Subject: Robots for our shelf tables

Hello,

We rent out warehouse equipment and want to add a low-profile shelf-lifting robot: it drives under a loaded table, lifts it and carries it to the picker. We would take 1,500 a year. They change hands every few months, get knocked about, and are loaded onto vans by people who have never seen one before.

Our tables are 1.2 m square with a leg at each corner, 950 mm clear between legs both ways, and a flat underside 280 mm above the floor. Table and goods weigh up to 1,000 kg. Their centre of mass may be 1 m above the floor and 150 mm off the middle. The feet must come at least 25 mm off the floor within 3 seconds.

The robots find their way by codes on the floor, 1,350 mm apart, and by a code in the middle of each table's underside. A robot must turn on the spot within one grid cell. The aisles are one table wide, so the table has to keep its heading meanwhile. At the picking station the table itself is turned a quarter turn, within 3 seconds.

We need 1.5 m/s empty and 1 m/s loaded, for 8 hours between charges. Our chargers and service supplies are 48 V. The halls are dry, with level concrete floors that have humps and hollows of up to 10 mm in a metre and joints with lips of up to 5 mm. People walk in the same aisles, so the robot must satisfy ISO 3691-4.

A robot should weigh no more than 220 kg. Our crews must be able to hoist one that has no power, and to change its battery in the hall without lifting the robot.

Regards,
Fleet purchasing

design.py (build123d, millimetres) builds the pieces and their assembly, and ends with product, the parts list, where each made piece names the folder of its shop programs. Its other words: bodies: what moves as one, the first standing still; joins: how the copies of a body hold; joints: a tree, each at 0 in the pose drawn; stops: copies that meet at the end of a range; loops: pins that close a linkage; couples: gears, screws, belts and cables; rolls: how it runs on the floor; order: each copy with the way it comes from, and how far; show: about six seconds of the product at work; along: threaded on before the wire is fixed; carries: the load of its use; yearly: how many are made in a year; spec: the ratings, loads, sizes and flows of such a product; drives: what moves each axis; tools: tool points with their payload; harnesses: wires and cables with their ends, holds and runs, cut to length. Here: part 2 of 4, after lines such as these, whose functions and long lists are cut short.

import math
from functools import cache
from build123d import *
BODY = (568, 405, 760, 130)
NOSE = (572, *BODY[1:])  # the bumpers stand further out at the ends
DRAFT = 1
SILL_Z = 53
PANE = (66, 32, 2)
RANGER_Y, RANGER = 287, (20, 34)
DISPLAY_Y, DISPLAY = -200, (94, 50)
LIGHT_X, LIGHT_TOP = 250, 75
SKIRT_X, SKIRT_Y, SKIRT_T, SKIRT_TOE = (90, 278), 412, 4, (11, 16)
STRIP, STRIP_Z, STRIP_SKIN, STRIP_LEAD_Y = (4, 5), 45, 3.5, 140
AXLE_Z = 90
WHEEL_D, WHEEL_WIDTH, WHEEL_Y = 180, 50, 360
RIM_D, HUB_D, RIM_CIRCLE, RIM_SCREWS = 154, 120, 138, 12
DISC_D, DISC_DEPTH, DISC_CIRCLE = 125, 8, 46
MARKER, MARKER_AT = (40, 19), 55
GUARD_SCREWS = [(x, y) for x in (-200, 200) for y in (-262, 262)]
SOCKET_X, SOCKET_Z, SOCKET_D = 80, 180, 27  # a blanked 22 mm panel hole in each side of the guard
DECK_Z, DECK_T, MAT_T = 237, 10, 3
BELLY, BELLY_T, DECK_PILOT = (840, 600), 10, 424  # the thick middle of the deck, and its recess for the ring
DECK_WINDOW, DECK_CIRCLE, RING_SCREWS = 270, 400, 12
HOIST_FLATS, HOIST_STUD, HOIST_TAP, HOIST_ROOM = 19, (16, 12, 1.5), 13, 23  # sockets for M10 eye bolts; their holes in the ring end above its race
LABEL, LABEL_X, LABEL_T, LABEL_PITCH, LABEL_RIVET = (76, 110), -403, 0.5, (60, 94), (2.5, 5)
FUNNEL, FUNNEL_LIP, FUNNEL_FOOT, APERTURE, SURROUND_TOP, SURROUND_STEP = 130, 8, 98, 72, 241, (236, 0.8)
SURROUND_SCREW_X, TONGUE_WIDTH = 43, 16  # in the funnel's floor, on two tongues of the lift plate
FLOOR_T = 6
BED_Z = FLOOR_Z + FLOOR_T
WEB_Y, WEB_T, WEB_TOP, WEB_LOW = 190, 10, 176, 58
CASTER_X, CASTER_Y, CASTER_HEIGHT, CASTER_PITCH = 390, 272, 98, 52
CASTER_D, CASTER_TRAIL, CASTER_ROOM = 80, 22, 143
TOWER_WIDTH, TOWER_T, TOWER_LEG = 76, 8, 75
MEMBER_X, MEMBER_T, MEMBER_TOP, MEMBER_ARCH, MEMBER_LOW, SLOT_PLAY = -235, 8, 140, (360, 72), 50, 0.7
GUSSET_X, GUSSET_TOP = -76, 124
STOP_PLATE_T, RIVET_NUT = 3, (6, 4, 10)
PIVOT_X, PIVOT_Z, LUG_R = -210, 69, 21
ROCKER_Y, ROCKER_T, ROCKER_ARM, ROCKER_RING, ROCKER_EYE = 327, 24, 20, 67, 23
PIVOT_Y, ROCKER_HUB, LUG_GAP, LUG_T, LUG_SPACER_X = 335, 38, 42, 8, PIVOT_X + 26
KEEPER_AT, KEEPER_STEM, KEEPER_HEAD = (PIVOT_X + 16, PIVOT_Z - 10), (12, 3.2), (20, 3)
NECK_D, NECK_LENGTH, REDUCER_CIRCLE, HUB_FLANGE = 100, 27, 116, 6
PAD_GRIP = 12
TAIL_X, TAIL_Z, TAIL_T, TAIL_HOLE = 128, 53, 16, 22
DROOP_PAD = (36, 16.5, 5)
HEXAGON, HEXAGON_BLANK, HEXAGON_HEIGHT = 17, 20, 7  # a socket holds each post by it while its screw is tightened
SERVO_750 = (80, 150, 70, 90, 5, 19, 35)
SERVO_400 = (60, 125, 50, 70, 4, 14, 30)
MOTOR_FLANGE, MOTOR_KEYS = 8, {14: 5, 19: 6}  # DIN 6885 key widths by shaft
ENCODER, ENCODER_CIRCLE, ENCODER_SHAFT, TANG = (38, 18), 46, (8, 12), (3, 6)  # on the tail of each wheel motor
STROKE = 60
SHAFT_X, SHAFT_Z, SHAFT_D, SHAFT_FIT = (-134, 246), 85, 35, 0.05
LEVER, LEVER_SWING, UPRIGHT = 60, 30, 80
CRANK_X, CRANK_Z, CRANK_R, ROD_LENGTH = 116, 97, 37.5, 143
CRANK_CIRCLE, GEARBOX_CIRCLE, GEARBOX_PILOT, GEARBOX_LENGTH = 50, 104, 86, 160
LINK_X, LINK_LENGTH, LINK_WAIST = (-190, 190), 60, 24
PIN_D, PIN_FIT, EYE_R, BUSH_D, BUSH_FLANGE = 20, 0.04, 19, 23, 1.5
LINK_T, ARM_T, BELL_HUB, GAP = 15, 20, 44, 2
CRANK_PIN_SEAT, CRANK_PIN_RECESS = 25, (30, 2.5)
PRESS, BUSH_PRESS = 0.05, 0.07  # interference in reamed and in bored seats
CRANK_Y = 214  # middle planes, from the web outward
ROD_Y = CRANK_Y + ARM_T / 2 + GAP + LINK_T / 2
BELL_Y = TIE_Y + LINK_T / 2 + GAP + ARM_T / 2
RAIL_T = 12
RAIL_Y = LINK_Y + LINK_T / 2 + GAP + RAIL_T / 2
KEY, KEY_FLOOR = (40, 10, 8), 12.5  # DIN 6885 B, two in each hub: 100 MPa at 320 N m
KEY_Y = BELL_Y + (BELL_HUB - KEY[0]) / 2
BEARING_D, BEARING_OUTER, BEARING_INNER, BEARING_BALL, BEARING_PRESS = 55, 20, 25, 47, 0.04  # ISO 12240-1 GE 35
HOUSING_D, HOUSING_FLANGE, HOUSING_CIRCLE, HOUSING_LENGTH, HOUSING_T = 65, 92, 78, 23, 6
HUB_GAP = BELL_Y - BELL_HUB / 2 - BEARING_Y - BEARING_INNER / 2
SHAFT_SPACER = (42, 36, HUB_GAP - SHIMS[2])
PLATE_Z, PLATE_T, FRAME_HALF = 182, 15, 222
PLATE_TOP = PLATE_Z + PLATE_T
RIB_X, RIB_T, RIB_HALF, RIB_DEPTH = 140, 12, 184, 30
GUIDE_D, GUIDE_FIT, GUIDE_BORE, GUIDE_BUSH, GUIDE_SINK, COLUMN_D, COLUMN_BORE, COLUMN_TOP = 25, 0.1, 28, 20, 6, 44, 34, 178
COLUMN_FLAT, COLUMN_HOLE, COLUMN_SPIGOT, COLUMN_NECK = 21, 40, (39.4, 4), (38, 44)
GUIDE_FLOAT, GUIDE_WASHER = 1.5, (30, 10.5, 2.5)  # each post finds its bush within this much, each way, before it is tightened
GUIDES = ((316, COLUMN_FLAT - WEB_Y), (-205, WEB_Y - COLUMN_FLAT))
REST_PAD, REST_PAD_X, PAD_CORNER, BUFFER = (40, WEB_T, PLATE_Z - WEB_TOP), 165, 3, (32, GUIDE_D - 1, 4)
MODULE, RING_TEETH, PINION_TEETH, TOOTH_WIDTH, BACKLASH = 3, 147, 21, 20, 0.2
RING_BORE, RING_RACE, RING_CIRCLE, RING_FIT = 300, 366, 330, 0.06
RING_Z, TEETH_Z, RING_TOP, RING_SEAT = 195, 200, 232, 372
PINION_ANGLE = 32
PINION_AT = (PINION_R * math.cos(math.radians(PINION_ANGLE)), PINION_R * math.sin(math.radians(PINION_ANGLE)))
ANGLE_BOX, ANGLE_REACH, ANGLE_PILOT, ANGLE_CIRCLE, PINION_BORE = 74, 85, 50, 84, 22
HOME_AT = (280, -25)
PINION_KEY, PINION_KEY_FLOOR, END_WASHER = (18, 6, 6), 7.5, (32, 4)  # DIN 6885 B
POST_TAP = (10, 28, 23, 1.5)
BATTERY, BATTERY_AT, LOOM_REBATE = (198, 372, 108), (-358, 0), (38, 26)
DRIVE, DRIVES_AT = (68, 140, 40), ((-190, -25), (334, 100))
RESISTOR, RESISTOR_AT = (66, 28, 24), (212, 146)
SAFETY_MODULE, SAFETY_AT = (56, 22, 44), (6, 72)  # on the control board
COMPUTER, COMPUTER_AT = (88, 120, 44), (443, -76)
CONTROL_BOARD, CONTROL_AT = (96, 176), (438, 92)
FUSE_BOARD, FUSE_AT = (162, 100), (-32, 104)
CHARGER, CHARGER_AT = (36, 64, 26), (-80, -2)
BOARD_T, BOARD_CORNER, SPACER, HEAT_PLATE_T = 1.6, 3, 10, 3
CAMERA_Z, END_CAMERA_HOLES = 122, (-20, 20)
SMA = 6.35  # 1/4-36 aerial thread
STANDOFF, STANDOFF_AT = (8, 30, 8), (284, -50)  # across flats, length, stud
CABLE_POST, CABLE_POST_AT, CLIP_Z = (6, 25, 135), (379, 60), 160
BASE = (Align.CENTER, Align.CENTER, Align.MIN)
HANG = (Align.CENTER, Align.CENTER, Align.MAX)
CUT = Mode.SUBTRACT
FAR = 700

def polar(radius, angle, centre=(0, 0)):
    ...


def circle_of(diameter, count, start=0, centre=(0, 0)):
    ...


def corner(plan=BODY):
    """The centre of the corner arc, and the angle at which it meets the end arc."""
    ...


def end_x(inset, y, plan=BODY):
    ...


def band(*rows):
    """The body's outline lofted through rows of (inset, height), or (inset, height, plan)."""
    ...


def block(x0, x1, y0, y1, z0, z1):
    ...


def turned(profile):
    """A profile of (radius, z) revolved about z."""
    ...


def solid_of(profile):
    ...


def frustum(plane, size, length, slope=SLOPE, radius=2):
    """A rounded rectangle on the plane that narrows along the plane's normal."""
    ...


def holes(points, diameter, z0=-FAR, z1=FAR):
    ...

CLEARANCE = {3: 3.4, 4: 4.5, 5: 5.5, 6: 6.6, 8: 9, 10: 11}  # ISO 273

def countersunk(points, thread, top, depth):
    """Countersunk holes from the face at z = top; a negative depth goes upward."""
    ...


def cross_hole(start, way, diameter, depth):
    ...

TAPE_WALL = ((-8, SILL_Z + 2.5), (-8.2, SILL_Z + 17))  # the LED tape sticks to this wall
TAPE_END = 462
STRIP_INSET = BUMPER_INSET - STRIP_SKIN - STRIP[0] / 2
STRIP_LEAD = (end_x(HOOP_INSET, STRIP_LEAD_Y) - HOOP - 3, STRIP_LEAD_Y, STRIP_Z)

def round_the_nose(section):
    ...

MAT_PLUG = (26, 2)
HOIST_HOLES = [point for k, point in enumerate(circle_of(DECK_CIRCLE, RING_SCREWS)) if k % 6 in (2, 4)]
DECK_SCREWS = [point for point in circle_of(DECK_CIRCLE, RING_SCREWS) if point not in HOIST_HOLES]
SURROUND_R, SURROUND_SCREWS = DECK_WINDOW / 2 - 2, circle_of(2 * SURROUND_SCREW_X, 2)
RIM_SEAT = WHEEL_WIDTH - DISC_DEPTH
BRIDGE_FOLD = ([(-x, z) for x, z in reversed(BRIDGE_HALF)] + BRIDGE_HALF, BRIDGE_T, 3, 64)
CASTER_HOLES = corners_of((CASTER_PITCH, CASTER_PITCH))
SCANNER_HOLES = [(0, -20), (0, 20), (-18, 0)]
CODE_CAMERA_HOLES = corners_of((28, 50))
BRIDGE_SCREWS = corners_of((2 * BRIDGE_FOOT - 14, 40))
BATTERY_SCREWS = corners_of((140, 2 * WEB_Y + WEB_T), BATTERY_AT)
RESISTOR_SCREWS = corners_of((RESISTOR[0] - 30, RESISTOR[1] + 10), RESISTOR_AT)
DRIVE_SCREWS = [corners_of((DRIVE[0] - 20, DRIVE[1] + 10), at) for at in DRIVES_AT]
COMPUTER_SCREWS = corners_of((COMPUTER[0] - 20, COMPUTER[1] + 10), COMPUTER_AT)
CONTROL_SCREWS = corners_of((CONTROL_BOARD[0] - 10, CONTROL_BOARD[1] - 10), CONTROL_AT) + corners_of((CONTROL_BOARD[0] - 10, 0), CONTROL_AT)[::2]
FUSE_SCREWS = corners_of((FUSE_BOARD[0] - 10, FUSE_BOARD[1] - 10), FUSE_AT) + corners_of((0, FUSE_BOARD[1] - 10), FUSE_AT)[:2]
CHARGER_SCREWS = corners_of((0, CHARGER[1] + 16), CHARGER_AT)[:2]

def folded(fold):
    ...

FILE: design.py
def lug(*tail):
    """Runs back from the cross member, round the pivot pin."""
    pivot, start = (PIVOT_X, PIVOT_Z), MEMBER_X + MEMBER_T
    back, front = 60, math.degrees(math.acos((start - PIVOT_X) / LUG_R))
    with BuildPart() as part:
        with BuildSketch():
            with BuildLine():
                Polyline(polar(LUG_R, front, pivot), (start, BED_Z), *tail, (PIVOT_X + 60, MEMBER_LOW + 8), polar(LUG_R, back, pivot))
                CenterArc(pivot, LUG_R, back, front - back)
            make_face()
        extrude(amount=LUG_T / 2, both=True)
        holes([pivot], PIN_D)
    return part.part


def make_pivot_beam():
    """Its back dips under the line of the cross shaft."""
    return lug((GUSSET_X, BED_Z), (GUSSET_X, MEMBER_LOW + 8))


def make_pivot_lug():
    with BuildPart() as part:
        add(lug((-SKIRT_X[0] - 5, BED_Z), (-SKIRT_X[0] - 5, BED_Z + 6)))
        holes([KEEPER_AT], 5)
    return part.part


def make_lug_spacer():
    """Ties beam and lug under the rocker, and sets their gap whatever the plates' thickness."""
    with BuildPart() as part:
        Box(LUG_GAP, MEMBER_LOW - BED_Z, LUG_T, align=(Align.CENTER, Align.MIN, Align.CENTER))
    return part.part


def make_camera_bridge():
    with BuildPart() as part:
        add(folded(BRIDGE_FOLD))
        holes(BRIDGE_SCREWS, CLEARANCE[4])
        holes(CODE_CAMERA_HOLES, 3)
    return part.part


def make_heat_plate():
    """Spreads the heat of computer and drive into the floor plate; their screws clamp it."""
    with BuildPart() as part:
        with BuildSketch() as sketch:
            Polygon((294, 17), (390, 17), (390, -148), (488, -148), (488, 184), (294, 184), align=None)
            fillet(sketch.vertices(), 4)
            with Locations(CABLE_POST_AT):
                RectangleRounded(CABLE_POST[0] + 12, CABLE_POST[1] + 12, 4, mode=CUT)  # clears the cable post and its weld
        extrude(amount=HEAT_PLATE_T)
        holes(DRIVE_SCREWS[1] + COMPUTER_SCREWS, CLEARANCE[4])
        holes(CONTROL_SCREWS, CLEARANCE[3])
    return part.part


def board(size, at, screws):
    with BuildPart() as part:
        with BuildSketch():
            RectangleRounded(*size, BOARD_CORNER)
        extrude(amount=BOARD_T)
        holes([(x - at[0], y - at[1]) for x, y in screws], 3.2)
    return part.part


def make_control_board():
    return board(CONTROL_BOARD, CONTROL_AT, CONTROL_SCREWS)


def make_fuse_board():
    return board(FUSE_BOARD, FUSE_AT, FUSE_SCREWS)


# ---------------------------------------------------------------- suspension
ROCKER_PIVOT = (PIVOT_X, PIVOT_Z - AXLE_Z)
ROCKER_BOSS = PIVOT_Y - ROCKER_Y
# The arm in (x, z): over the cross member, under the guard, and up over the caster's swivel
ROCKER_OUTLINE = [(0, 135), (-165, 101), (-262, 101), (-328, 134), (-415, 115), (-415, 96), (-344, 96), (-278, 58), (0, 58)]
FIXTURE_HOLES = [(x, z - AXLE_Z) for x, z in ((84, 68), (-95, 87), (-268, 82), (-325, 108))]  # hold the casting while it is machined
PAD_REACH = ROCKER_Y - CASTER_Y + TOWER_WIDTH / 2
PAD_STEP = PAD_REACH - TOWER_WIDTH - 1
PAD_HOLES = [(x - CASTER_X, y + CASTER_Y - ROCKER_Y) for x, y in CASTER_HOLES]


def arm_outline(a, b, half_a, half_b):
    across = math.degrees(math.atan2(b[1] - a[1], b[0] - a[0])) + 90
    return [polar(-half_a, across, a), polar(-half_b, across, b), polar(half_b, across, b), polar(half_a, across, a)]


def drafted_boss(at, radius, thickness, draft):
    """A round boss with draft both ways from the parting at z = 0."""
    small = radius - thickness / 2 * math.tan(math.radians(draft))
    with Locations(at):
        add(turned([(0, -thickness / 2), (small, -thickness / 2), (radius, 0), (small, thickness / 2), (0, thickness / 2)]))


def blend_bosses(part, half, centres, reach):
    """Rounds the corners where the bosses rise from the arms' faces, half from the parting."""
    arcs = [e for e in part.edges().filter_by(GeomType.LINE, reverse=True) if any(math.dist(tuple(e @ 0.5)[:2], centre) < reach for centre in centres)]
    add(part.fillet(2, [e for e in arcs if e.length > 5 and all(abs(abs((e @ t).Z) - half) < 0.01 for t in (0, 0.5, 1))]), mode=Mode.REPLACE)


def rocker_casting(stock):
    """The left one, about the axle; its z points out of the robot."""
    with BuildPart() as part:
        with BuildSketch():
            Polygon(*[(x, z - AXLE_Z) for x, z in ROCKER_OUTLINE], align=None)
        extrude(amount=ROCKER_ARM / 2, both=True, taper=2)
        with BuildSketch():
            Polygon((0, TAIL_Z + 1 - AXLE_Z), (TAIL_X - 22, TAIL_Z + 1 - AXLE_Z), (TAIL_X - 22, TAIL_Z + TAIL_T - 1 - AXLE_Z), (0, 30), align=None)
        extrude(amount=ROCKER_ARM / 2, both=True, taper=2)
        with BuildSketch():
            with Locations((TAIL_X - 6, TAIL_Z + TAIL_T / 2 - AXLE_Z)):
                RectangleRounded(48, TAIL_T, 3)
        extrude(amount=19, both=True, taper=2)
        with BuildSketch() as pad:
            with Locations((-CASTER_X, CASTER_HEIGHT + 7 - AXLE_Z)):
                RectangleRounded(TOWER_WIDTH, 22, 3)
        extrude(amount=ROCKER_ARM / 2 + 2, taper=DRAFT)
        extrude(pad.sketch, amount=-PAD_REACH, taper=DRAFT)
        drafted_boss((0, 0), ROCKER_RING, ROCKER_T + 2 * stock, 2)
        blend_bosses(part.part, ROCKER_ARM / 2, [(0, 0)], ROCKER_RING)
        with Locations(ROCKER_PIVOT):
            add(solid_of([(ROCKER_EYE - 0.5, ROCKER_BOSS - ROCKER_HUB / 2 - stock), (ROCKER_EYE, 0), (ROCKER_EYE - 3, ROCKER_BOSS + ROCKER_HUB / 2 + stock)]))
    return part.part


@cache
def make_left_rocker():
    with BuildPart() as part:
        add(rocker_casting(0))
        add(block(-FAR, FAR, ROCKER_RING - 2, FAR, -FAR, FAR), mode=CUT)  # flat where the gate was
        add(block(-FAR, TOWER_WIDTH / 2 + 1 - CASTER_X, -FAR, CASTER_HEIGHT - AXLE_Z, -FAR, -PAD_STEP), mode=CUT)
        holes([(0, 0)], NECK_D)
        holes([ROCKER_PIVOT], BUSH_D)
        holes(circle_of(REDUCER_CIRCLE, 6) + FIXTURE_HOLES, CLEARANCE[6])
        cross_hole((TAIL_X, 0, 0), (0, -1, 0), TAIL_HOLE, FAR)
        for x, z in PAD_HOLES:
            cross_hole((x, 0, z), (0, 1, 0), CLEARANCE[8], FAR)
            cross_hole((x, CASTER_HEIGHT + PAD_GRIP - AXLE_Z, z), (0, 1, 0), 15, FAR)
    return part.part


def make_right_rocker():
    with BuildPart() as part:
        add(make_left_rocker().mirror(Plane.YZ))
    return part.part


POST_HEAD = 2 * (TAIL_Z - BED_Z) + TAIL_T
STOP_POST = [(7.5, 0), (8, 0.5), (8, POST_HEAD), (DROOP_PAD[0] / 2, POST_HEAD), (DROOP_PAD[0] / 2, POST_HEAD + 6)]


def hexagon(z, way):
    with BuildSketch(Plane.XY.offset(z)) as sketch:
        RegularPolygon(HEXAGON / 2, 6, major_radius=False)
    extrude(sketch.sketch, amount=way * HEXAGON_HEIGHT)


def drilled(diameter, depth, thread_depth, pitch):
    """A blind tapped hole from z = 0 downward, with the drill's point."""
    core = round(diameter - pitch + 0.01, 1) / 2
    return turned([(0, 0), (diameter / 2, 0), (diameter / 2, -thread_depth), (core, -thread_depth), (core, -depth), (0, -depth - 0.6 * core)])


def make_stop_post():
    """Stands through the rocker's tail, which swings between the pad at its foot and the pad under its head."""
    with BuildPart() as part:
        add(solid_of(STOP_POST))
        hexagon(STOP_POST[-1][1], 1)
        add(drilled(*POST_TAP), rotation=(180, 0, 0), mode=CUT)
    return part.part


def ring(outside, bore, height):
    with BuildPart() as part:
        Cylinder(outside / 2, height, align=BASE)
        holes([(0, 0)], bore)
    return part.part


def make_droop_pad():
    return ring(*DROOP_PAD)


KEEPER_TOP = KEEPER_STEM[1] + KEEPER_HEAD[1]
KEEPER = [(KEEPER_STEM[0] / 2, 0), (KEEPER_STEM[0] / 2, KEEPER_STEM[1]), (KEEPER_HEAD[0] / 2, KEEPER_STEM[1]), (KEEPER_HEAD[0] / 2, KEEPER_TOP)]


def make_pin_keeper():
    """Stands on the same face of the lug as the pivot pin's head, and laps over it."""
    with BuildPart() as part:
        add(solid_of(KEEPER))
        countersunk([(0, 0)], 5, KEEPER_TOP, KEEPER_TOP)
    return part.part


# ---------------------------------------------------------------- lift
def pin_profile(seat, grip, seat_d=PIN_D, head=(25, 3)):
    """Head under z = 0, a seat that is pressed in, the journal, and a groove for a DIN 471 circlip past the grip."""
    tight, r, groove = (seat_d + PRESS) / 2, (PIN_D - PIN_FIT) / 2, grip + 0.2
    return [(head[0] / 2, -head[1]), (head[0] / 2, 0), (tight, 0), (tight, seat - 0.5), (r, seat), (r, groove), (9.5, groove), (9.5, groove + 1.3), (r, groove + 1.3), (r, grip + 3), (r - 0.5, grip + 3.5)]


LEVER_GRIP = LINK_T + GAP + ARM_T
FORK = (ARM_T / 2, BELL_Y - ROD_Y + LINK_T / 2 + GAP, BELL_HUB / 2 + HUB_GAP)  # faces of the drive crank's cheeks, from its middle plane
DRIVE_GRIP = ARM_T / 2 + FORK[2]
RAIL_GRIP = RAIL_T + GAP + LINK_T
PIVOT_GRIP = LUG_GAP + 2 * LUG_T
CRANK_PIN_GRIP = LEVER_GRIP - CRANK_PIN_RECESS[1]
LEVER_PIN, DRIVE_PIN = pin_profile(ARM_T, LEVER_GRIP), pin_profile(ARM_T, DRIVE_GRIP)
RAIL_PIN = pin_profile(RAIL_T, RAIL_GRIP)
PIVOT_PIN = pin_profile(LUG_T, PIVOT_GRIP)[:5] + [((PIN_D - PIN_FIT) / 2, PIVOT_GRIP + 1), ((PIN_D - PIN_FIT) / 2 - 0.5, PIVOT_GRIP + 1.5)]  # a keeper holds its head
CRANK_PIN = pin_profile(ARM_T - CRANK_PIN_RECESS[1], CRANK_PIN_GRIP, CRANK_PIN_SEAT, (29, 2))


def turned_piece(profile):
    with BuildPart() as part:
        with BuildSketch(Plane.XZ):
            Polygon((0, profile[0][1]), *profile, (0, profile[-1][1]), align=None)
        revolve(axis=Axis.Z)
    return part.part


def make_lever_pin():
    return turned_piece(LEVER_PIN)


def make_drive_pin():
    return turned_piece(DRIVE_PIN)


def make_rail_pin():
    return turned_piece(RAIL_PIN)


def make_pivot_pin():
    return turned_piece(PIVOT_PIN)


def make_crank_pin():
    return turned_piece(CRANK_PIN)


SHAFT_GROOVE, SHAFT_HALF, SHAFT_R = BELL_Y + BELL_HUB / 2 + 0.2, BELL_Y + BELL_HUB / 2 + 5, (SHAFT_D - SHAFT_FIT) / 2
SHAFT_TIP = [(SHAFT_R, SHAFT_GROOVE), (16.5, SHAFT_GROOVE), (16.5, SHAFT_GROOVE + 1.6), (SHAFT_R, SHAFT_GROOVE + 1.6), (SHAFT_R, SHAFT_HALF - 1), (SHAFT_R - 1, SHAFT_HALF)]
KEYWAY_Y = KEY_Y - KEY[0] / 2


def make_cross_shaft():
    """Plain, so that it slides through bearings and cranks; the keys go in from its ends."""
    with BuildPart() as part:
        add(solid_of([(r, -z) for r, z in reversed(SHAFT_TIP)] + SHAFT_TIP))
        with BuildSketch(Plane.YZ.offset(KEY_FLOOR), Plane.YZ.offset(-KEY_FLOOR - KEY[2])):
            with Locations((0, -SHAFT_HALF), (0, SHAFT_HALF)):
                SlotCenterToCenter(2 * (SHAFT_HALF - KEYWAY_Y), KEY[1], rotation=90)
        extrude(amount=KEY[2], mode=CUT)
    return part.part


def make_shaft_spacer():
    return ring(*SHAFT_SPACER)


HOUSING_END, HOUSING_FLOOR = HOUSING_T - HOUSING_LENGTH, HOUSING_T - BEARING_OUTER
HOUSING_OUTSIDE = [(HOUSING_D / 2 - 1, HOUSING_END), (HOUSING_D / 2 - 0.02, HOUSING_END + 1), (HOUSING_D / 2 - 0.02, 0), (HOUSING_FLANGE / 2, 0), (HOUSING_FLANGE / 2, HOUSING_T)]
HOUSING_INSIDE = [(BEARING_D / 2 + 0.8, HOUSING_T), (BEARING_D / 2, HOUSING_T - 0.8), (BEARING_D / 2, HOUSING_FLOOR), (24, HOUSING_FLOOR), (24, HOUSING_END)]


def make_bearing_housing():
    with BuildPart() as part:
        add(turned(HOUSING_OUTSIDE + HOUSING_INSIDE))
        countersunk(circle_of(HOUSING_CIRCLE, 4, 45), 5, HOUSING_T, HOUSING_T)
    return part.part


BELL_EYES = [(-LEVER, 0), (0, UPRIGHT)]
BELL_HUB_R, BELL_ARM, FORK_DRAFT, FORK_GROWTH, FORK_ROOT, FORK_FILLET = 29, 14, 3, 2, 36, 4
KEYWAYS = (2 * (KEY_FLOOR + KEY[2] + 0.3), KEY[1])


def bell_crank_forging(stock):
    with BuildPart() as part:
        for eye in BELL_EYES:
            with BuildSketch():
                Polygon(*arm_outline((0, 0), eye, 21, 14), align=None)
            extrude(amount=BELL_ARM / 2, both=True, taper=5)
            drafted_boss(eye, EYE_R, ARM_T + 2 * stock, 5)
        drafted_boss((0, 0), BELL_HUB_R, BELL_HUB + 2 * stock, 5)
        blend_bosses(part.part, BELL_ARM / 2, [(0, 0), *BELL_EYES], BELL_HUB_R)
    return part.part


def drive_crank_forging(stock):
    """Its upright is one deep block, which is slotted afterwards."""
    with BuildSketch() as upright:
        Circle(BELL_HUB_R + FORK_GROWTH)
        SlotCenterPoint((0, UPRIGHT / 2), (0, UPRIGHT), 2 * (EYE_R + FORK_GROWTH))
        fillet([v for v in upright.vertices() if 1 < v.Y < UPRIGHT / 2], 12)
    with BuildPart() as part:
        with BuildSketch():
            Polygon(*arm_outline((0, 0), BELL_EYES[0], 21, 14), align=None)
        extrude(amount=BELL_ARM / 2, both=True, taper=5)
        drafted_boss(BELL_EYES[0], EYE_R, ARM_T + 2 * stock, 5)
        blend_bosses(part.part, BELL_ARM / 2, BELL_EYES, EYE_R)
        extrude(upright.sketch, amount=FORK[2] + stock, taper=FORK_DRAFT)
        extrude(upright.sketch, amount=-BELL_HUB / 2 - stock, taper=FORK_DRAFT)
    return part.part


def bored(forging):
    with BuildPart() as part:
        add(forging)
        holes([(0, 0)], SHAFT_D)
        holes(BELL_EYES, PIN_D)
        Box(*KEYWAYS, FAR, mode=CUT)
    return part.part


def make_bell_crank():
    """As it stands at half stroke: the lever lies level, the upright takes the tie rod."""
    return bored(bell_crank_forging(0))


def make_drive_crank():
    """The bell crank that the connecting rod pushes: its fork holds the drive pin at both ends."""
    with BuildPart() as part:
        add(bored(drive_crank_forging(0)))
        with BuildSketch(Plane.YZ):
            with Locations((FORK_ROOT, FORK[0]), (FORK_ROOT, -FORK[1])):
                RectangleRounded(UPRIGHT, FORK[1] - FORK[0], FORK_FILLET, align=(Align.MIN, Align.MIN))
        extrude(amount=BELL_HUB, both=True, mode=CUT)
    return part.part


CRANK_SCREWS = circle_of(CRANK_CIRCLE, 7)[1:]
CRANK_GRIP, CRANK_PILOT = 11.5, 20


def pear(hub, eye, length):
    """A large and a small circle with their tangents, along x."""
    spread = math.degrees(math.acos((hub - eye) / length))
    a, b, c, d = polar(hub, spread), polar(hub, -spread), polar(eye, -spread, (length, 0)), polar(eye, spread, (length, 0))
    return Wire([Edge.make_three_point_arc(a, (-hub, 0), b), Edge.make_line(b, c), Edge.make_three_point_arc(c, (length + eye, 0), d), Edge.make_line(d, a)])


def make_crank():
    with BuildPart() as part:
        extrude(Face(pear(36, 22, CRANK_R)), ARM_T)
        holes([(0, 0)], CRANK_PILOT)
        holes([(CRANK_R, 0)], CRANK_PIN_SEAT)
        holes([(CRANK_R, 0)], CRANK_PIN_RECESS[0], z1=CRANK_PIN_RECESS[1])
        holes(CRANK_SCREWS, CLEARANCE[8])
        holes(CRANK_SCREWS, 14, CRANK_GRIP)
    return part.part


def link(length):
    with BuildPart() as part:
        with BuildSketch() as sketch:
            with Locations((0, 0), (length, 0)):
                Circle(EYE_R)
            Rectangle(length, LINK_WAIST, align=(Align.MIN, Align.CENTER))
            fillet([v for v in sketch.vertices() if abs(abs(v.Y) - LINK_WAIST / 2) < 0.01], 15)
        extrude(amount=LINK_T / 2, both=True)
        holes([(0, 0), (length, 0)], BUSH_D)
    return part.part


TIE_LENGTH = SHAFT_X[1] - SHAFT_X[0]


def make_lift_link():
    return link(LINK_LENGTH)


def make_tie_rod():
    return link(TIE_LENGTH)


def make_connecting_rod():
    return link(ROD_LENGTH)


# The linkage with the deck down, in (x, z)
LEVER_PINS = [polar(LEVER, 180 + LEVER_SWING, (x, SHAFT_Z)) for x in SHAFT_X]
TIE_PINS = [polar(UPRIGHT, 90 + LEVER_SWING, (x, SHAFT_Z)) for x in SHAFT_X]
LINK_ANGLE = math.degrees(math.acos((LINK_X[0] - LEVER_PINS[0][0]) / LINK_LENGTH))
RAIL_PINS = [polar(LINK_LENGTH, LINK_ANGLE, pin) for pin in LEVER_PINS]


def crank_angle(swing):
    """The crank's angle from +x when the uprights lean by swing."""
    x, z = polar(UPRIGHT, 90 + swing, (SHAFT_X[1] - CRANK_X, SHAFT_Z - CRANK_Z))
    reach = math.hypot(x, z)
    return math.degrees(math.atan2(z, x) + math.acos((CRANK_R ** 2 + reach ** 2 - ROD_LENGTH ** 2) / (2 * CRANK_R * reach)))


CRANK_DOWN = crank_angle(LEVER_SWING)
CRANK_SWEEP = CRANK_DOWN - crank_angle(-LEVER_SWING)
CRANK_PIN_AT = polar(CRANK_R, CRANK_DOWN, (CRANK_X, CRANK_Z))
ROD_ANGLE = math.degrees(math.atan2(TIE_PINS[1][1] - CRANK_PIN_AT[1], TIE_PINS[1][0] - CRANK_PIN_AT[0]))
ANGLE_BOX_SCREWS = circle_of(ANGLE_CIRCLE, 4, 45, PINION_AT)
GUIDE_HOLE, GUIDE_RECESS = 10 + 2 * GUIDE_FLOAT, GUIDE_D + 2 * GUIDE_FLOAT
PLATE_TAPS = {8: circle_of(RING_CIRCLE, RING_SCREWS, 15), 5: GUARD_SCREWS + [STANDOFF_AT], 4: SURROUND_SCREWS}


def lift_plate_blank(stock):
    x, y = FRAME_HALF, RAIL_Y - RAIL_T / 2
    rear = [(x, -225), (338, -196), (338, -140), (262, -90), (298, -45), (298, -5), (x, 35), (260, 80), (260, 180), (x, 215)]
    front = [(-x, 215), (-230, 190), (-230, 140), (-192, 95), (-192, -130), (-x, -190)]
    with BuildPart() as part:
        with BuildSketch() as sketch:
            Polygon((-x, -y), (x, -y), *rear, (x, y), (-x, y), *front, align=None)
            fillet([v for v in sketch.vertices() if abs(v.Y) < y - 1], 15)
            Circle(DECK_WINDOW / 2 - 8, mode=CUT)
            with PolarLocations((DECK_WINDOW + APERTURE) / 4, 2):
                SlotOverall((DECK_WINDOW - APERTURE) / 2, TONGUE_WIDTH)
            with Locations((0, -238), (0, 238)):
                RectangleRounded(200, 84, 25, mode=CUT)
            with Locations(PINION_AT):
                Circle(ANGLE_PILOT / 2 - stock, mode=CUT)
        extrude(amount=PLATE_T)
    return part.part


def make_lift_plate():
    """The ring's seat, its spigot and the gearbox's pilot are cut in one holding once the frame is welded."""
    with BuildPart() as part:
        add(lift_plate_blank(0))
        with Locations((0, 0, RING_Z - PLATE_Z)):
            add(ring(RING_SEAT, RING_BORE - RING_FIT, PLATE_T), mode=CUT)
        countersunk(ANGLE_BOX_SCREWS, 6, PLATE_T, PLATE_T)
        holes(GUIDES, GUIDE_HOLE)
        holes(GUIDES, GUIDE_RECESS, z1=GUIDE_SINK)
        holes([HOME_AT], 12)
        for thread, points in PLATE_TAPS.items():
            holes(points, thread)
    return part.part


def make_lift_rib():
    """Welded across under the lift plate, below the ring's seat; it passes between the webs."""
    half = [(RIB_HALF - 25, -RIB_DEPTH), (RIB_HALF, -RIB_DEPTH / 2), (RIB_HALF, 0)]
    with BuildPart() as part:
        with BuildSketch():
            Polygon(*half, *[(-y, z) for y, z in reversed(half)], align=None)
        extrude(amount=RIB_T / 2, both=True)
    return part.part


def make_lift_rail():
    """Welded along the lift plate; its y is the height over the floor."""
    (x, z), low = RAIL_PINS[1], 158
    half = [(x - 65, low), (x - 20, z - 20), (x + 20, z - 20), (FRAME_HALF, low), (FRAME_HALF, PLATE_TOP + 7)]
    with BuildPart() as part:
        with BuildSketch() as sketch:
            Polygon(*half, *[(-a, b) for a, b in reversed(half)], align=None)
            fillet([v for v in sketch.vertices() if v.Y < PLATE_Z], 16)
        extrude(amount=RAIL_T / 2, both=True)
        holes(RAIL_PINS, PIN_D)
    return part.part


COLUMN_HEIGHT, GUIDE_TOP, GUIDE_LENGTH, GUIDE_HEAD = COLUMN_TOP - BED_Z, PLATE_Z + GUIDE_SINK, 125, 5
BUFFER_Z = GUIDE_TOP - GUIDE_LENGTH + GUIDE_HEAD
COLUMN_STOP = BUFFER_Z + BUFFER[2] + STROKE - BED_Z
COLUMN_INSIDE = [(GUIDE_BORE / 2 + 1, COLUMN_HEIGHT), (GUIDE_BORE / 2, COLUMN_HEIGHT - 1), (GUIDE_BORE / 2, COLUMN_STOP), (COLUMN_BORE / 2, COLUMN_STOP), (COLUMN_BORE / 2, -COLUMN_SPIGOT[1])]
COLUMN_OUTSIDE = [(COLUMN_SPIGOT[0] / 2, -COLUMN_SPIGOT[1]), (COLUMN_SPIGOT[0] / 2, 0), (COLUMN_D / 2, 0), (COLUMN_D / 2, COLUMN_HEIGHT - COLUMN_NECK[1]),
                  (COLUMN_NECK[0] / 2, COLUMN_HEIGHT - COLUMN_NECK[1] + 3), (COLUMN_NECK[0] / 2, COLUMN_HEIGHT)]
GUIDE_POST = [(15.5, -GUIDE_LENGTH), (15.5, GUIDE_HEAD - GUIDE_LENGTH), ((GUIDE_D - GUIDE_FIT) / 2, GUIDE_HEAD - GUIDE_LENGTH), ((GUIDE_D - GUIDE_FIT) / 2, -1), (GUIDE_D / 2 - 1, 0)]


def make_guide_column():
    """Its spigot and shoulder set it in the floor plate. It is welded there and, by its flat, to a web; the neck with the bush's seat stays clear of both seams."""
    with BuildPart() as part:
        add(turned(COLUMN_OUTSIDE + COLUMN_INSIDE))
        add(block(-FAR, FAR, COLUMN_FLAT, FAR, 0, FAR), mode=CUT)
    return part.part


def make_guide_post():
    """Comes up through its bush onto a milled face of the lift plate, and is tightened where the bush puts it. The buffer on its head is the upper stop."""
    with BuildPart() as part:
        add(solid_of(GUIDE_POST))
        hexagon(-GUIDE_LENGTH, -1)
        add(drilled(*POST_TAP), mode=CUT)
    return part.part


def make_rest_pad():
    with BuildPart() as part:
        with BuildSketch():
            RectangleRounded(*REST_PAD[:2], PAD_CORNER)
        extrude(amount=REST_PAD[2])
    return part.part


# ---------------------------------------------------------------- deck turn
def gear_face(teeth):
    """Involute teeth of 20 degrees, one on +x."""
    pitch = MODULE * teeth / 2
    base, root, tip = pitch * math.cos(math.radians(20)), pitch - 1.25 * MODULE, pitch + MODULE

    def involute(radius):
        angle = math.acos(min(base / radius, 1))
        return math.tan(angle) - angle

    def flank(radius, middle, side):
        return polar(radius, middle + side * math.degrees((math.pi * MODULE / 2 - BACKLASH / 2) / (2 * pitch) + involute(pitch) - involute(radius)))

    foot, step, edges = max(base, root), 360 / teeth, []
    for k in range(teeth):
        for side in (-1, 1):
            points = [flank(foot + (tip - foot) * f, k * step, side) for f in (0, 0.12, 0.35, 0.65, 1)]
            if foot > root:
                edges += [Edge.make_line(flank(root, k * step, side), points[0]), Edge.make_three_point_arc(*points[:3]), Edge.make_three_point_arc(*points[2:])]
            else:
                edges.append(Edge.make_three_point_arc(*points[::2]))
        edges.append(Edge.make_three_point_arc(flank(tip, k * step, -1), polar(tip, k * step), flank(tip, k * step, 1)))
        edges.append(Edge.make_line(flank(root, k * step, 1), flank(root, (k + 1) * step, -1)))
    return Face(Wire.combine(edges)[0])


def make_pinion():
    with BuildPart() as part:
        extrude(gear_face(PINION_TEETH), TOOTH_WIDTH, dir=(0, 0, 1))
        holes([(0, 0)], PINION_BORE)
        add(block(0, PINION_KEY_FLOOR + PINION_KEY[2] + 0.3, -PINION_KEY[1] / 2, PINION_KEY[1] / 2, -FAR, FAR), mode=CUT)
    return part.part


# ---------------------------------------------------------------- bought parts
PITCH = {3: 0.5, 4: 0.7, 5: 0.8, 6: 1, 8: 1.25, 10: 1.5}
HEADS = {"ISO4762": {3: (5.5, 3, 2.5), 4: (7, 4, 3), 5: (8.5, 5, 4), 6: (10, 6, 5), 8: (13, 8, 6), 10: (16, 10, 8)},  # across, high, key
         "ISO7380": {4: (7.6, 2.2, 2.5), 5: (9.5, 2.75, 3), 6: (10.5, 3.3, 4), 8: (14, 4.4, 5), 10: (17.5, 5.5, 6)},
         "ISO10642": {4: (8.96, 2.48, 2.5), 5: (11.2, 3.1, 3), 6: (13.44, 3.72, 4), 8: (17.92, 4.96, 5), 10: (22.4, 6.2, 6)}}


@cache
def make_screw(name):
    standard, size = name.split()
    d, length = map(int, size[1:].split("x"))
    across, high, key = HEADS[standard][d]
    r, rim = d / 2, across / 2
    head = {"ISO4762": [(r, 0), (rim, 0), (rim, 0.9 * high), (0.9 * rim, high)],
            "ISO7380": [(r, 0), (rim, 0), (rim, 0.15 * high), (0.9 * rim, 0.4 * high), (0.45 * rim, high)],
            "ISO10642": [(r, -high), (rim, 0)]}[standard]
    with BuildPart() as part:
        add(solid_of([(0.8 * r, -length), (r, 0.2 * r - length), *head]))
        with BuildSketch(Plane.XY.offset(head[-1][1])):
            RegularPolygon(key / 2, 6, major_radius=False)
        extrude(amount=-0.55 * high, mode=CUT)
    return part.part


def make_nut(flats, bore, height):
    with BuildPart() as part:
        with BuildSketch():
            RegularPolygon(flats / 2, 6, major_radius=False)
            Circle(bore / 2, mode=CUT)
        extrude(amount=height)
    return part.part


def make_rivet_nut():
    return ring(*RIVET_NUT)


def make_circlip(groove, outside, thickness):
    with BuildPart() as part:
        with BuildSketch():
            Circle(outside / 2)
            Circle(groove / 2, mode=CUT)
            Rectangle(outside, 3, align=(Align.MIN, Align.CENTER), mode=CUT)
        extrude(amount=thickness)
    return part.part


def make_bush(bore, outside, length, flange, flange_t):
    """The flange stands on z = 0."""
    with BuildPart() as part:
        Cylinder(outside / 2, length, align=HANG)
        Cylinder(flange / 2, flange_t, align=BASE)
        holes([(0, 0)], bore)
    return part.part


def make_bearing_outer():
    with BuildPart() as part:
        Cylinder((BEARING_D + BEARING_PRESS) / 2, BEARING_OUTER)
        Sphere(BEARING_BALL / 2 + 0.03, mode=CUT)
    return part.part

def make_bearing_inner():
    with BuildPart() as part:
        Sphere(BEARING_BALL / 2)
        Box(FAR, FAR, BEARING_INNER, mode=Mode.INTERSECT)
        holes([(0, 0)], SHAFT_D)
    return part.part


def make_key(size):
    """Lies along z and stands on x = 0."""
    with BuildPart() as part:
        Box(*size[::-1], align=(Align.MIN, Align.CENTER, Align.CENTER))
    return part.part


def make_end_washer():
    with BuildPart() as part:
        Cylinder(END_WASHER[0] / 2, END_WASHER[1], align=BASE)
        countersunk([(0, 0)], 6, END_WASHER[1], END_WASHER[1])
    return part.part


def make_disc(diameter, height):
    return turned_piece([(diameter / 2, 0), (diameter / 2, height)])


SOCKET_BORE, SOCKET_DEPTH, SOCKET_RIM = 20, 10, 1


def make_socket_bezel():
    return make_bush(SOCKET_BORE, 22, SOCKET_DEPTH, SOCKET_D, SOCKET_RIM)


def make_socket_plug():
    return turned_piece([(SOCKET_BORE / 2, -SOCKET_DEPTH), (SOCKET_BORE / 2, SOCKET_RIM - 0.5), (SOCKET_BORE / 2 - 0.5, SOCKET_RIM)])


def make_hoist_socket():
    """Its hexagon stands on the ring and ends flush with the deck; the M10 thread runs right through."""
    with BuildPart() as part:
        with BuildSketch():
            RegularPolygon(HOIST_FLATS / 2, 6, major_radius=False)
        extrude(amount=DECK_Z + DECK_T - RING_TOP)
        Cylinder(HOIST_STUD[0] / 2, HOIST_STUD[1], align=HANG)
        holes([(0, 0)], 10)
    return part.part


def make_hoist_plug():
    stem = 10 / 2 + 0.2
    return turned_piece([(stem - 1, -10), (stem, -8), (stem, 0), (MAT_PLUG[0] / 2, 0), (MAT_PLUG[0] / 2, MAT_PLUG[1])])


def make_label_rivet():
    radius, length = (LABEL_RIVET[0] + BUSH_PRESS) / 2, LABEL_RIVET[1]
    return turned_piece([(radius - 0.3, -length), (radius, 1 - length), (radius, 0), (2.3, 0), (2, 0.8), (1, 1.4)])


ENCODER_SCREWS, ENCODER_LEAD = circle_of(ENCODER_CIRCLE, 2), (12, 0, ENCODER[1])


def servo_lead(servo):
    return -servo[0] / 2 - 6, 0, 13 - servo[1]


def make_servo(servo):
    """Flange face on z = 0; brake and encoder lie in the tail, behind the step. The large one takes a second encoder on its tail."""
    frame, length, pilot, circle, screw, shaft, _ = servo
    with BuildPart() as part:
        with BuildSketch():
            RectangleRounded(frame, frame, 6)
        extrude(amount=-0.6 * length)
        with BuildSketch(Plane.XY.offset(-0.6 * length)):
            RectangleRounded(frame - 3, frame - 3, 6)
        extrude(amount=-0.4 * length)
        with BuildSketch(Plane.XY.offset(-MOTOR_FLANGE)):
            with PolarLocations(circle / 2 - screw - 1, 4, 45):
                Rectangle(frame, frame, align=(Align.MIN, Align.CENTER))
            with PolarLocations(frame / 2, 4):
                with GridLocations(1, 7, 1, 3):
                    Rectangle(2, 3)
        extrude(amount=-length, mode=CUT)
        Cylinder(pilot / 2 - 0.02, 3, align=BASE)
        add(Solid.make_cylinder(8, 10, Plane(servo_lead(servo), z_dir=(1, 0, 0))))
        holes(circle_of(circle, 4, 45), CLEARANCE[screw])
        holes([(0, 0)], shaft + 0.1, -0.85 * length - 0.1)
        holes([(0, 0)], frame / 2 + 1, -0.55 * length - 1, -0.15 * length + 1)
        if servo == SERVO_750:
            holes([(0, 0)], ENCODER_SHAFT[0] + 3)
            holes(ENCODER_SCREWS, 3, z1=8 - length)
    return part.part


def make_servo_shaft(servo):
    """Magnet rotor and keyed shaft."""
    frame, length, _, _, _, shaft, tip = servo
    r, core, half_key = shaft / 2, frame / 4, MOTOR_KEYS[shaft] / 2
    with BuildPart() as part:
        add(solid_of([(r, -0.85 * length), (r, -0.55 * length), (core, -0.55 * length), (core, -0.15 * length), (r, -0.15 * length), (r, tip - 1), (r - 1, tip)]))
        add(block(0, r + half_key - 0.5, -half_key, half_key, 7, tip - 2))
        if servo == SERVO_750:
            add(solid_of([(ENCODER_SHAFT[0] / 2 + 1, 1 - length), (ENCODER_SHAFT[0] / 2 + 1, -0.85 * length)]))
            add(block(-r, r, -TANG[0] / 2, TANG[0] / 2, -length, TANG[1] - length), mode=CUT)
    return part.part


def make_wheel_encoder():
    with BuildPart() as part:
        add(solid_of([(ENCODER[0] / 2, 0), (ENCODER[0] / 2, ENCODER[1] - 1), (ENCODER[0] / 2 - 1, ENCODER[1])]))
        with BuildSketch():
            SlotCenterToCenter(ENCODER_CIRCLE, 9)
        extrude(amount=3)
        holes(ENCODER_SCREWS, CLEARANCE[3])
        holes([(0, 0)], ENCODER_SHAFT[0] + 0.1, z1=ENCODER_SHAFT[1] + 0.1)
    return part.part


def make_encoder_shaft():
    """Its tang lies in the slot of the motor's shaft."""
    with BuildPart() as part:
        Cylinder(ENCODER_SHAFT[0] / 2, TANG[1], align=HANG)
        Box(FAR, TANG[0], FAR, mode=Mode.INTERSECT)
        Cylinder(ENCODER_SHAFT[0] / 2, ENCODER_SHAFT[1], align=BASE)
    return part.part


def motor_seat(plane, servo, reach):
    """Pilot, tapped holes and coupling bore of a reducer; the plane's z points into it."""
    _, _, pilot, circle, screw, shaft, shaft_length = servo
    cross_hole(plane.origin, plane.z_dir, pilot, 4)
    cross_hole(plane.origin, plane.z_dir, shaft + 14.1, shaft_length + 10.1)
    cross_hole(plane.origin, plane.z_dir, 14.4, reach + 5)
    for point in circle_of(circle, 4, 45):
        cross_hole(plane.from_local_coords(point), plane.z_dir, screw, 15)


def make_reducer_input(servo, reach):
    """Sun shaft with its keyed hub."""
    shaft, length = servo[5:]
    half_key = MOTOR_KEYS[shaft] / 2
    with BuildPart() as part:
        add(solid_of([(shaft / 2 + 7, 5), (shaft / 2 + 7, length + 10), (7, length + 10), (7, reach)]))
        holes([(0, 0)], shaft, 0, length)
        add(block(0, shaft / 2 + half_key - 0.2, -half_key, half_key, 0, length), mode=CUT)
    return part.part


MOTOR_Y = ROCKER_Y + ROCKER_T / 2 - NECK_LENGTH
HUB_FACE = WHEEL_Y - MOTOR_Y
HUB_SUN, LIFT_SUN, TURN_SUN = 73.5, GEARBOX_LENGTH - 30.5, ANGLE_REACH - 15.5
LIFT_MOTOR_SEAT = Plane.XY.offset(-GEARBOX_LENGTH)
TURN_MOTOR_SEAT = Plane((0, -ANGLE_REACH, -ANGLE_BOX / 2), (-1, 0, 0), (0, 1, 0))


def make_hub_housing():
    with BuildPart() as part:
        neck = NECK_D / 2 - 0.02
        add(solid_of([(neck - 1, 0), (neck, 1), (neck, NECK_LENGTH), (65, NECK_LENGTH), (65, NECK_LENGTH + HUB_FLANGE), (42, NECK_LENGTH + HUB_FLANGE), (42, 74)]))
        motor_seat(Plane.XY, SERVO_750, HUB_SUN)
        holes(circle_of(REDUCER_CIRCLE, 6), 6)
    return part.part


def make_hub_output():
    with BuildPart() as part:
        drum, top = HUB_D / 2 - 0.03, HUB_FACE + RIM_SEAT
        add(solid_of([(74, HUB_FACE - HUB_FLANGE), (74, HUB_FACE), (drum, HUB_FACE), (drum, top - 1), (drum - 1, top)]))
        holes([(0, 0)], 84.1, 0, 74.1)
        holes(circle_of(RIM_CIRCLE, RIM_SCREWS, 15), 5)
        holes(circle_of(DISC_CIRCLE, 3, 90), 4, top - 10)
    return part.part


def make_lift_gearbox():
    with BuildPart() as part:
        add(solid_of([(46, 25 - GEARBOX_LENGTH), (46, -90), (53, -85), (53, -20), (58, -20), (58, 0), (GEARBOX_PILOT / 2 - 0.02, 0), (GEARBOX_PILOT / 2 - 0.02, WEB_T - 1), (GEARBOX_PILOT / 2 - 1, WEB_T)]))
        with BuildSketch(LIFT_MOTOR_SEAT):
            RectangleRounded(SERVO_750[0], SERVO_750[0], 6)
        extrude(amount=25)
        motor_seat(LIFT_MOTOR_SEAT, SERVO_750, LIFT_SUN)
        holes([(0, 0)], 70.1, -30.1)
        holes(circle_of(GEARBOX_CIRCLE, 6), 6, -14)
    return part.part


CRANK_FACE = CRANK_Y - ARM_T / 2 - WEB_Y


def make_lift_output():
    with BuildPart() as part:
        add(solid_of([(35, -30), (35, CRANK_FACE), (CRANK_PILOT / 2 - 0.02, CRANK_FACE), (CRANK_PILOT / 2 - 0.02, CRANK_FACE + 7), (CRANK_PILOT / 2 - 1, CRANK_FACE + 8)]))
        holes(circle_of(CRANK_CIRCLE, 7), 8, CRANK_FACE - 17)
    return part.part


def make_turn_gearbox():
    with BuildPart() as part:
        with BuildSketch():
            RectangleRounded(ANGLE_BOX, ANGLE_BOX, 6)
        extrude(amount=-ANGLE_BOX)
        Cylinder(ANGLE_PILOT / 2 - 0.02, 10, align=BASE)
        add(Solid.make_cylinder(SERVO_400[0] / 2 - 1, ANGLE_REACH, TURN_MOTOR_SEAT))
        with BuildSketch(TURN_MOTOR_SEAT):
            RectangleRounded(SERVO_400[0], SERVO_400[0], 6)
        extrude(amount=20)
        motor_seat(TURN_MOTOR_SEAT, SERVO_400, TURN_SUN)
        holes([(0, 0)], 30.1, -50.1)
        holes(circle_of(ANGLE_CIRCLE, 4, 45), 6, -14)
    return part.part


PINION_SEAT = TEETH_Z - PLATE_Z
PINION_END = PINION_SEAT + TOOTH_WIDTH - 0.5


def make_turn_output():
    with BuildPart() as part:
        add(solid_of([(15, -50), (15, PINION_SEAT), (PINION_BORE / 2 - 0.02, PINION_SEAT), (PINION_BORE / 2 - 0.02, PINION_END - 0.5), (PINION_BORE / 2 - 0.5, PINION_END)]))
        with Locations((PINION_KEY_FLOOR, 0, PINION_SEAT + TOOTH_WIDTH / 2)):
            add(make_key(PINION_KEY), mode=CUT)
        holes([(0, 0)], 6, PINION_END - 18)
    return part.part


RING_HEIGHT, RING_GRIP, RACE_Z, BALL = RING_TOP - TEETH_Z, 23, 213.5, 10


def ball_row(z, size):
    return Pos(0, 0, z - size / 2) * ring(RING_RACE + size, RING_RACE - size, size)


def make_inner_ring():
    with BuildPart() as part:
        add(ring(RING_RACE - 0.1, RING_BORE, RING_HEIGHT))
        add(ball_row(RACE_Z - RING_Z, BALL))
        holes(PLATE_TAPS[8], CLEARANCE[8])
        holes(PLATE_TAPS[8], 14.5, RING_GRIP)
    return part.part


def make_geared_ring():
    with BuildPart() as part:
        extrude(gear_face(RING_TEETH).rotate(Axis.Z, PINION_ANGLE + 180 / RING_TEETH), TOOTH_WIDTH, dir=(0, 0, 1))
        add(solid_of([(DECK_PILOT / 2 - 0.1, 0), (DECK_PILOT / 2 - 0.1, RING_HEIGHT - 1), (DECK_PILOT / 2 - 1, RING_HEIGHT)]))
        holes([(0, 0)], RING_RACE)
        add(ball_row(RACE_Z - TEETH_Z, BALL + 0.1), mode=CUT)
        holes(DECK_SCREWS, 10, RING_HEIGHT - 20)
        holes(HOIST_HOLES, HOIST_STUD[0], RING_HEIGHT - HOIST_TAP)
    return part.part


def make_caster_plate():
    with BuildPart() as part:
        with BuildSketch(Plane.XY.offset(CASTER_HEIGHT)):
            RectangleRounded(CASTER_PITCH + 18, CASTER_PITCH + 18, 8)
        extrude(amount=-8)
        add(solid_of([(14, CASTER_HEIGHT - 14), (14, CASTER_HEIGHT - 9), (30, CASTER_HEIGHT - 9), (30, CASTER_HEIGHT - 8)]))
        holes(CASTER_HOLES, 8)
    return part.part


def make_caster_fork():
    with BuildPart() as part:
        add(solid_of([(31, CASTER_HEIGHT - 16), (31, CASTER_HEIGHT - 9.05)]))
        with BuildSketch(Plane.XZ):
            Polygon((CASTER_TRAIL - 14, CASTER_D / 2), (CASTER_TRAIL + 14, CASTER_D / 2), (28, CASTER_HEIGHT - 16), (-24, CASTER_HEIGHT - 16), align=None)
            with Locations((CASTER_TRAIL, CASTER_D / 2)):
                Circle(14)
                Circle(6.05, mode=CUT)
        extrude(amount=7.9, both=True)
        holes([(0, 0)], 28.1, CASTER_HEIGHT - 14.1)
    return part.part


def make_caster_wheels():
    half = [(6, 8), (CASTER_D / 2 - 2, 8), (CASTER_D / 2, 10), (CASTER_D / 2, 27), (CASTER_D / 2 - 2, 29)]
    return turned_piece([(r, -z) for r, z in reversed(half)] + half)


PLUGS = {"SB50": (35.5, 16), "XT90": (21, 10), "XT60": (15.5, 8.2), "MR60": (19, 8), "Micro-Fit 2x2": (7, 7), "Micro-Fit 2x3": (10, 7), "Micro-Fit 2x4": (13, 7),
         "RJ45": (13.5, 13), "USB-A": (14, 7), "USB-C": (9, 4)}


def sockets(table):
    """Each socket is (plug, mouth, way out, way of its row) and stands 3 out of its case."""
    for plug, mouth, out, row in table.values():
        width, height = PLUGS[plug]
        add(Plane(mouth, row, out) * block(-width / 2 - 1, width / 2 + 1, -height / 2 - 1, height / 2 + 1, -4, 0))


X, Y, Z, NX, NY, NZ = (1, 0, 0), (0, 1, 0), (0, 0, 1), (-1, 0, 0), (0, -1, 0), (0, 0, -1)
BATTERY_SOCKETS = {name: (plug, (x, side * (BATTERY[1] / 2 + 3), z), (0, side, 0), Z) for name, plug, x, side, z in (
    ("out", "SB50", 56, 1, 58), ("charge", "XT60", 82, 1, 42), ("data", "Micro-Fit 2x2", 56, -1, 55))}
DRIVE_SOCKETS = {name: (plug, (x, y, DRIVE[2] + 3), Z, Y) for name, plug, x, y in (
    ("motor a", "MR60", -6, 56), ("feedback a", "Micro-Fit 2x3", -6, 30), ("supply", "XT90", -6, 0), ("feedback b", "Micro-Fit 2x3", -6, -30), ("motor b", "MR60", -6, -56),
    ("switch a", "Micro-Fit 2x2", -25, 50), ("switch b", "Micro-Fit 2x2", -25, 30), ("control", "Micro-Fit 2x4", -25, -56))}
DRIVE_SOCKETS["chopper"] = ("XT60", (DRIVE[0] / 2 + 3, -46, 9), X, Y)
COMPUTER_SOCKETS = {**{name: (plug, (-COMPUTER[0] / 2 - 3, y, z), NX, Y) for name, plug, y, z in (("scanner", "RJ45", -45, 14), ("front", "USB-A", -21, 14), ("floor", "USB-A", 3, 14), ("load", "USB-A", -9, 32))},
                    **{name: (plug, (x, y, COMPUTER[2] + 3), Z, Y) for name, plug, x, y in (("rear", "USB-C", 0, -10), ("display", "Micro-Fit 2x2", 0, -48), ("supply", "Micro-Fit 2x2", 0, 48))}}
AERIALS = [(30, -30), (30, 30)]
CHARGER_SOCKETS = {"charge": ("XT60", (-CHARGER[0] / 2 - 3, 18, 16), NX, Y)}
END_CAMERA_SOCKETS = {"usb": ("USB-C", (-43, 0, 9), NX, Y)}
CODE_CAMERA_SOCKETS = {"usb": ("USB-C", (0, -23, 16), NY, X)}
DISPLAY_SOCKETS = {"data": ("Micro-Fit 2x2", (25, 8, -13), NZ, X)}


def case(size, ears, ear_t, screws, at, thread, table, ear_z=0):
    with BuildPart() as part:
        with BuildSketch():
            RectangleRounded(size[0], size[1], 4)
        extrude(amount=size[2])
        chamfer(part.edges().group_by(Axis.Z)[-1], 1.5)
        with BuildSketch(Plane.XY.offset(ear_z)):
            with Locations(*[(x - at[0], y - at[1]) for x, y in screws]):
                RectangleRounded(*ears, 2)
                Circle(CLEARANCE[thread] / 2, mode=CUT)
        extrude(amount=ear_t)
        sockets(table)
    return part.part


def make_battery():
    """Its ears lie on the webs and its plugs beside it, all under the front cover."""
    with BuildPart() as part:
        add(case(BATTERY, (18, 22), 4, BATTERY_SCREWS, BATTERY_AT, 5, BATTERY_SOCKETS, WEB_LOW - BED_Z))
        Box(FAR, 2 * (WEB_Y + WEB_T), FAR, mode=Mode.INTERSECT)
        add(block(-FAR, FAR, -FAR, LOOM_REBATE[0] - BATTERY[1] / 2, 0, LOOM_REBATE[1]) & block(-FAR, FAR, -BATTERY[1] / 2, 0, 0, FAR), mode=CUT)
        with Locations((0, -100, BATTERY[2]), (0, 100, BATTERY[2])):  # sunk pull-up straps
            Box(100, 56, 10, align=HANG, mode=CUT)
            Box(100, 20, 2, align=HANG)
    return part.part


def make_servo_drive():
    with BuildPart() as part:
        add(case(DRIVE, (16, 11), 3, DRIVE_SCREWS[0], DRIVES_AT[0], 4, DRIVE_SOCKETS))
        with Locations((18, 0, DRIVE[2])):
            with GridLocations(6, 1, 4, 1):
                Box(3, DRIVE[1] - 16, 12, mode=CUT)  # cooling fins
    return part.part


def make_brake_resistor():
    return case(RESISTOR, (14, 11), 3, RESISTOR_SCREWS, RESISTOR_AT, 4, {})


def make_computer():
    with BuildPart() as part:
        add(case(COMPUTER, (16, 11), 3, COMPUTER_SCREWS, COMPUTER_AT, 4, COMPUTER_SOCKETS))
        with Locations(*[(x, y, COMPUTER[2]) for x, y in AERIALS]):
            Cylinder(SMA / 2, 7, align=BASE)
    return part.part


def make_aerial():
    with BuildPart() as part:
        add(solid_of([(5, 0), (5, 14), (3.5, 58), (2, 60)]))
        holes([(0, 0)], SMA, 0, 8)
    return part.part


def make_charge_block():
    """Its two contact bars look down through the floor plate."""
    with BuildPart() as part:
        add(case(CHARGER, (16, 18), 4, CHARGER_SCREWS, CHARGER_AT, 4, CHARGER_SOCKETS))
        with GridLocations(1, CHARGER[1] / 2 + 4, 1, 2):
            Box(CHARGER[0] - 6, 18, FLOOR_T + 3, align=HANG)
    return part.part


SCANNER_LEADS = {"data": (0, 33, 8), "safety": (0, -33, 8)}


def make_scanner():
    with BuildPart() as part:
        add(solid_of([(29, 0), (29, 17), (37, 17), (37, 25), (31, 28), (38, 64), (38, 68), (35, 70)]))
        for point in SCANNER_LEADS.values():
            add(Solid.make_cylinder(5, 8, Plane(point, z_dir=(0, -point[1], 0))))
        holes(SCANNER_HOLES, 4, 0, 9)
    return part.part


def make_end_camera():
    with BuildPart() as part:
        with BuildSketch():
            RectangleRounded(80, 30, 6)
        extrude(amount=17)
        with Locations((-18, 0, 17), (0, 0, 17), (18, 0, 17)):
            Cone(6.5, 5.5, 3, align=BASE)
        sockets(END_CAMERA_SOCKETS)
        holes([(x, 0) for x in END_CAMERA_HOLES], 4, 0, 9)
    return part.part


def make_code_camera():
    with BuildPart() as part:
        Box(40, 58, 3, align=BASE)
        Box(40, 40, 30, align=BASE)
        add(turned([(0, 30), (23, 30), (23, 42), (20, 42), (12, 36), (9, 36), (9, 42), (0, 42)]))  # lens inside its ring light
        sockets(CODE_CAMERA_SOCKETS)
        holes(CODE_CAMERA_HOLES, CLEARANCE[3])
    return part.part


STOP_DEPTH, BUTTON_DEPTH, MODULE_DEPTH, SWITCH_LENGTH = 30, 22, 10, 50


def make_stop_button():
    return turned_piece([(10.5, -STOP_DEPTH), (10.5, -12), (11, -12), (11, 2), (13.5, 2), (13.5, 7), (10, 8), (10, 12), (15, 13), (15, 21), (13, 24), (7, 25.5)])


BUTTON_BODY = [(7.5, -BUTTON_DEPTH), (7.5, -10), (8, -10), (8, 0), (9, 0), (9, 4), (7, 5)]


def make_push_button():
    return turned_piece(BUTTON_BODY + [(6.5, 5), (6.5, 6.5)])


def make_release_knob():
    return turned_piece(BUTTON_BODY + [(7, 11), (6, 12)])


def make_main_switch():
    with BuildPart() as part:
        add(solid_of(BUTTON_BODY + [(7, 8)]))
        add(frustum(Plane.XY.offset(8), (13, 6), 16, 0.05))
    return part.part


def make_safety_module():
    with BuildPart() as part:
        Box(*SAFETY_MODULE, align=BASE)
        chamfer(part.edges().group_by(Axis.Z)[-1], 1)
    return part.part


def panel_module(size, table):
    with BuildPart() as part:
        with BuildSketch():
            RectangleRounded(*size, 2)
        extrude(amount=2.5)
        Box(size[0] - 10, size[1] - 10, MODULE_DEPTH, align=HANG)
        sockets(table)
    return part.part


def make_display():
    """The glass lies sunk in its frame."""
    with BuildPart() as part:
        add(panel_module(DISPLAY, DISPLAY_SOCKETS))
        add(frustum(Plane.XY.offset(1.5), (DISPLAY[0] - 12, DISPLAY[1] - 8), 1, -1, 1), mode=CUT)
    return part.part


def make_range_sensor():
    return panel_module(RANGER, {})


def make_proximity_switch():
    """The sensing face lies on z = 0."""
    return turned_piece([(5, -SWITCH_LENGTH), (6, 1 - SWITCH_LENGTH), (6, 0)])


def make_pane():
    with BuildPart() as part:
        Box(*PANE, align=BASE)
    return part.part


def make_marker():
    with BuildPart() as part:
        with BuildSketch():
            SlotOverall(*MARKER, rotation=90)
        extrude(amount=2)
        chamfer(part.edges().group_by(Axis.Z)[-1], 1)
        with Locations((-3, 0, 2), (3, 0, 2)):
            Box(1, MARKER[0] - 12, 1, mode=CUT)
    return part.part


TAPE_Z = SILL_Z + 10
TAPE_LEAD_Y = corner()[0][1] + math.sqrt((BODY[3] + TAPE_WALL[0][0]) ** 2 - (TAPE_END - 4 - corner()[0][0]) ** 2) - 10


def make_led_tape(side):
    with BuildPart() as part:
        add(band(*[(inset + 2, z) for inset, z in TAPE_WALL]) & block(LIGHT_X + 2, TAPE_END, *sorted((0, side * FAR)), TAPE_Z - 5, TAPE_Z + 5))
        add(band(*TAPE_WALL), mode=CUT)
        with Locations(Plane((TAPE_END - 4, side * TAPE_LEAD_Y, TAPE_Z), X, (0, side, 0))):
            Cylinder(2.5, 12, align=BASE)
            Box(9, 6, 6, align=BASE)  # JST PH socket
    return part.part


def make_contact_strip():
    with BuildPart() as part:
        add(round_the_nose(Pos(STRIP_INSET, STRIP_Z) * Face.make_rect(*STRIP)))
        add(Solid.make_cylinder(3, end_x(STRIP_INSET, STRIP_LEAD_Y, NOSE) - STRIP_LEAD[0], Plane(STRIP_LEAD, z_dir=X)))
    return part.part


MOUNT_HEIGHT = 5


def make_tie_mount():
    """The cable lies along x."""
    with BuildPart() as part:
        Box(18, 14, 1.5, align=BASE)
        Box(10, 6, MOUNT_HEIGHT, align=BASE)
        add(block(-3, 3, -3, 3, 1.5, 3.5), mode=CUT)
    return part.part


SADDLE_FLOOR = 3.5
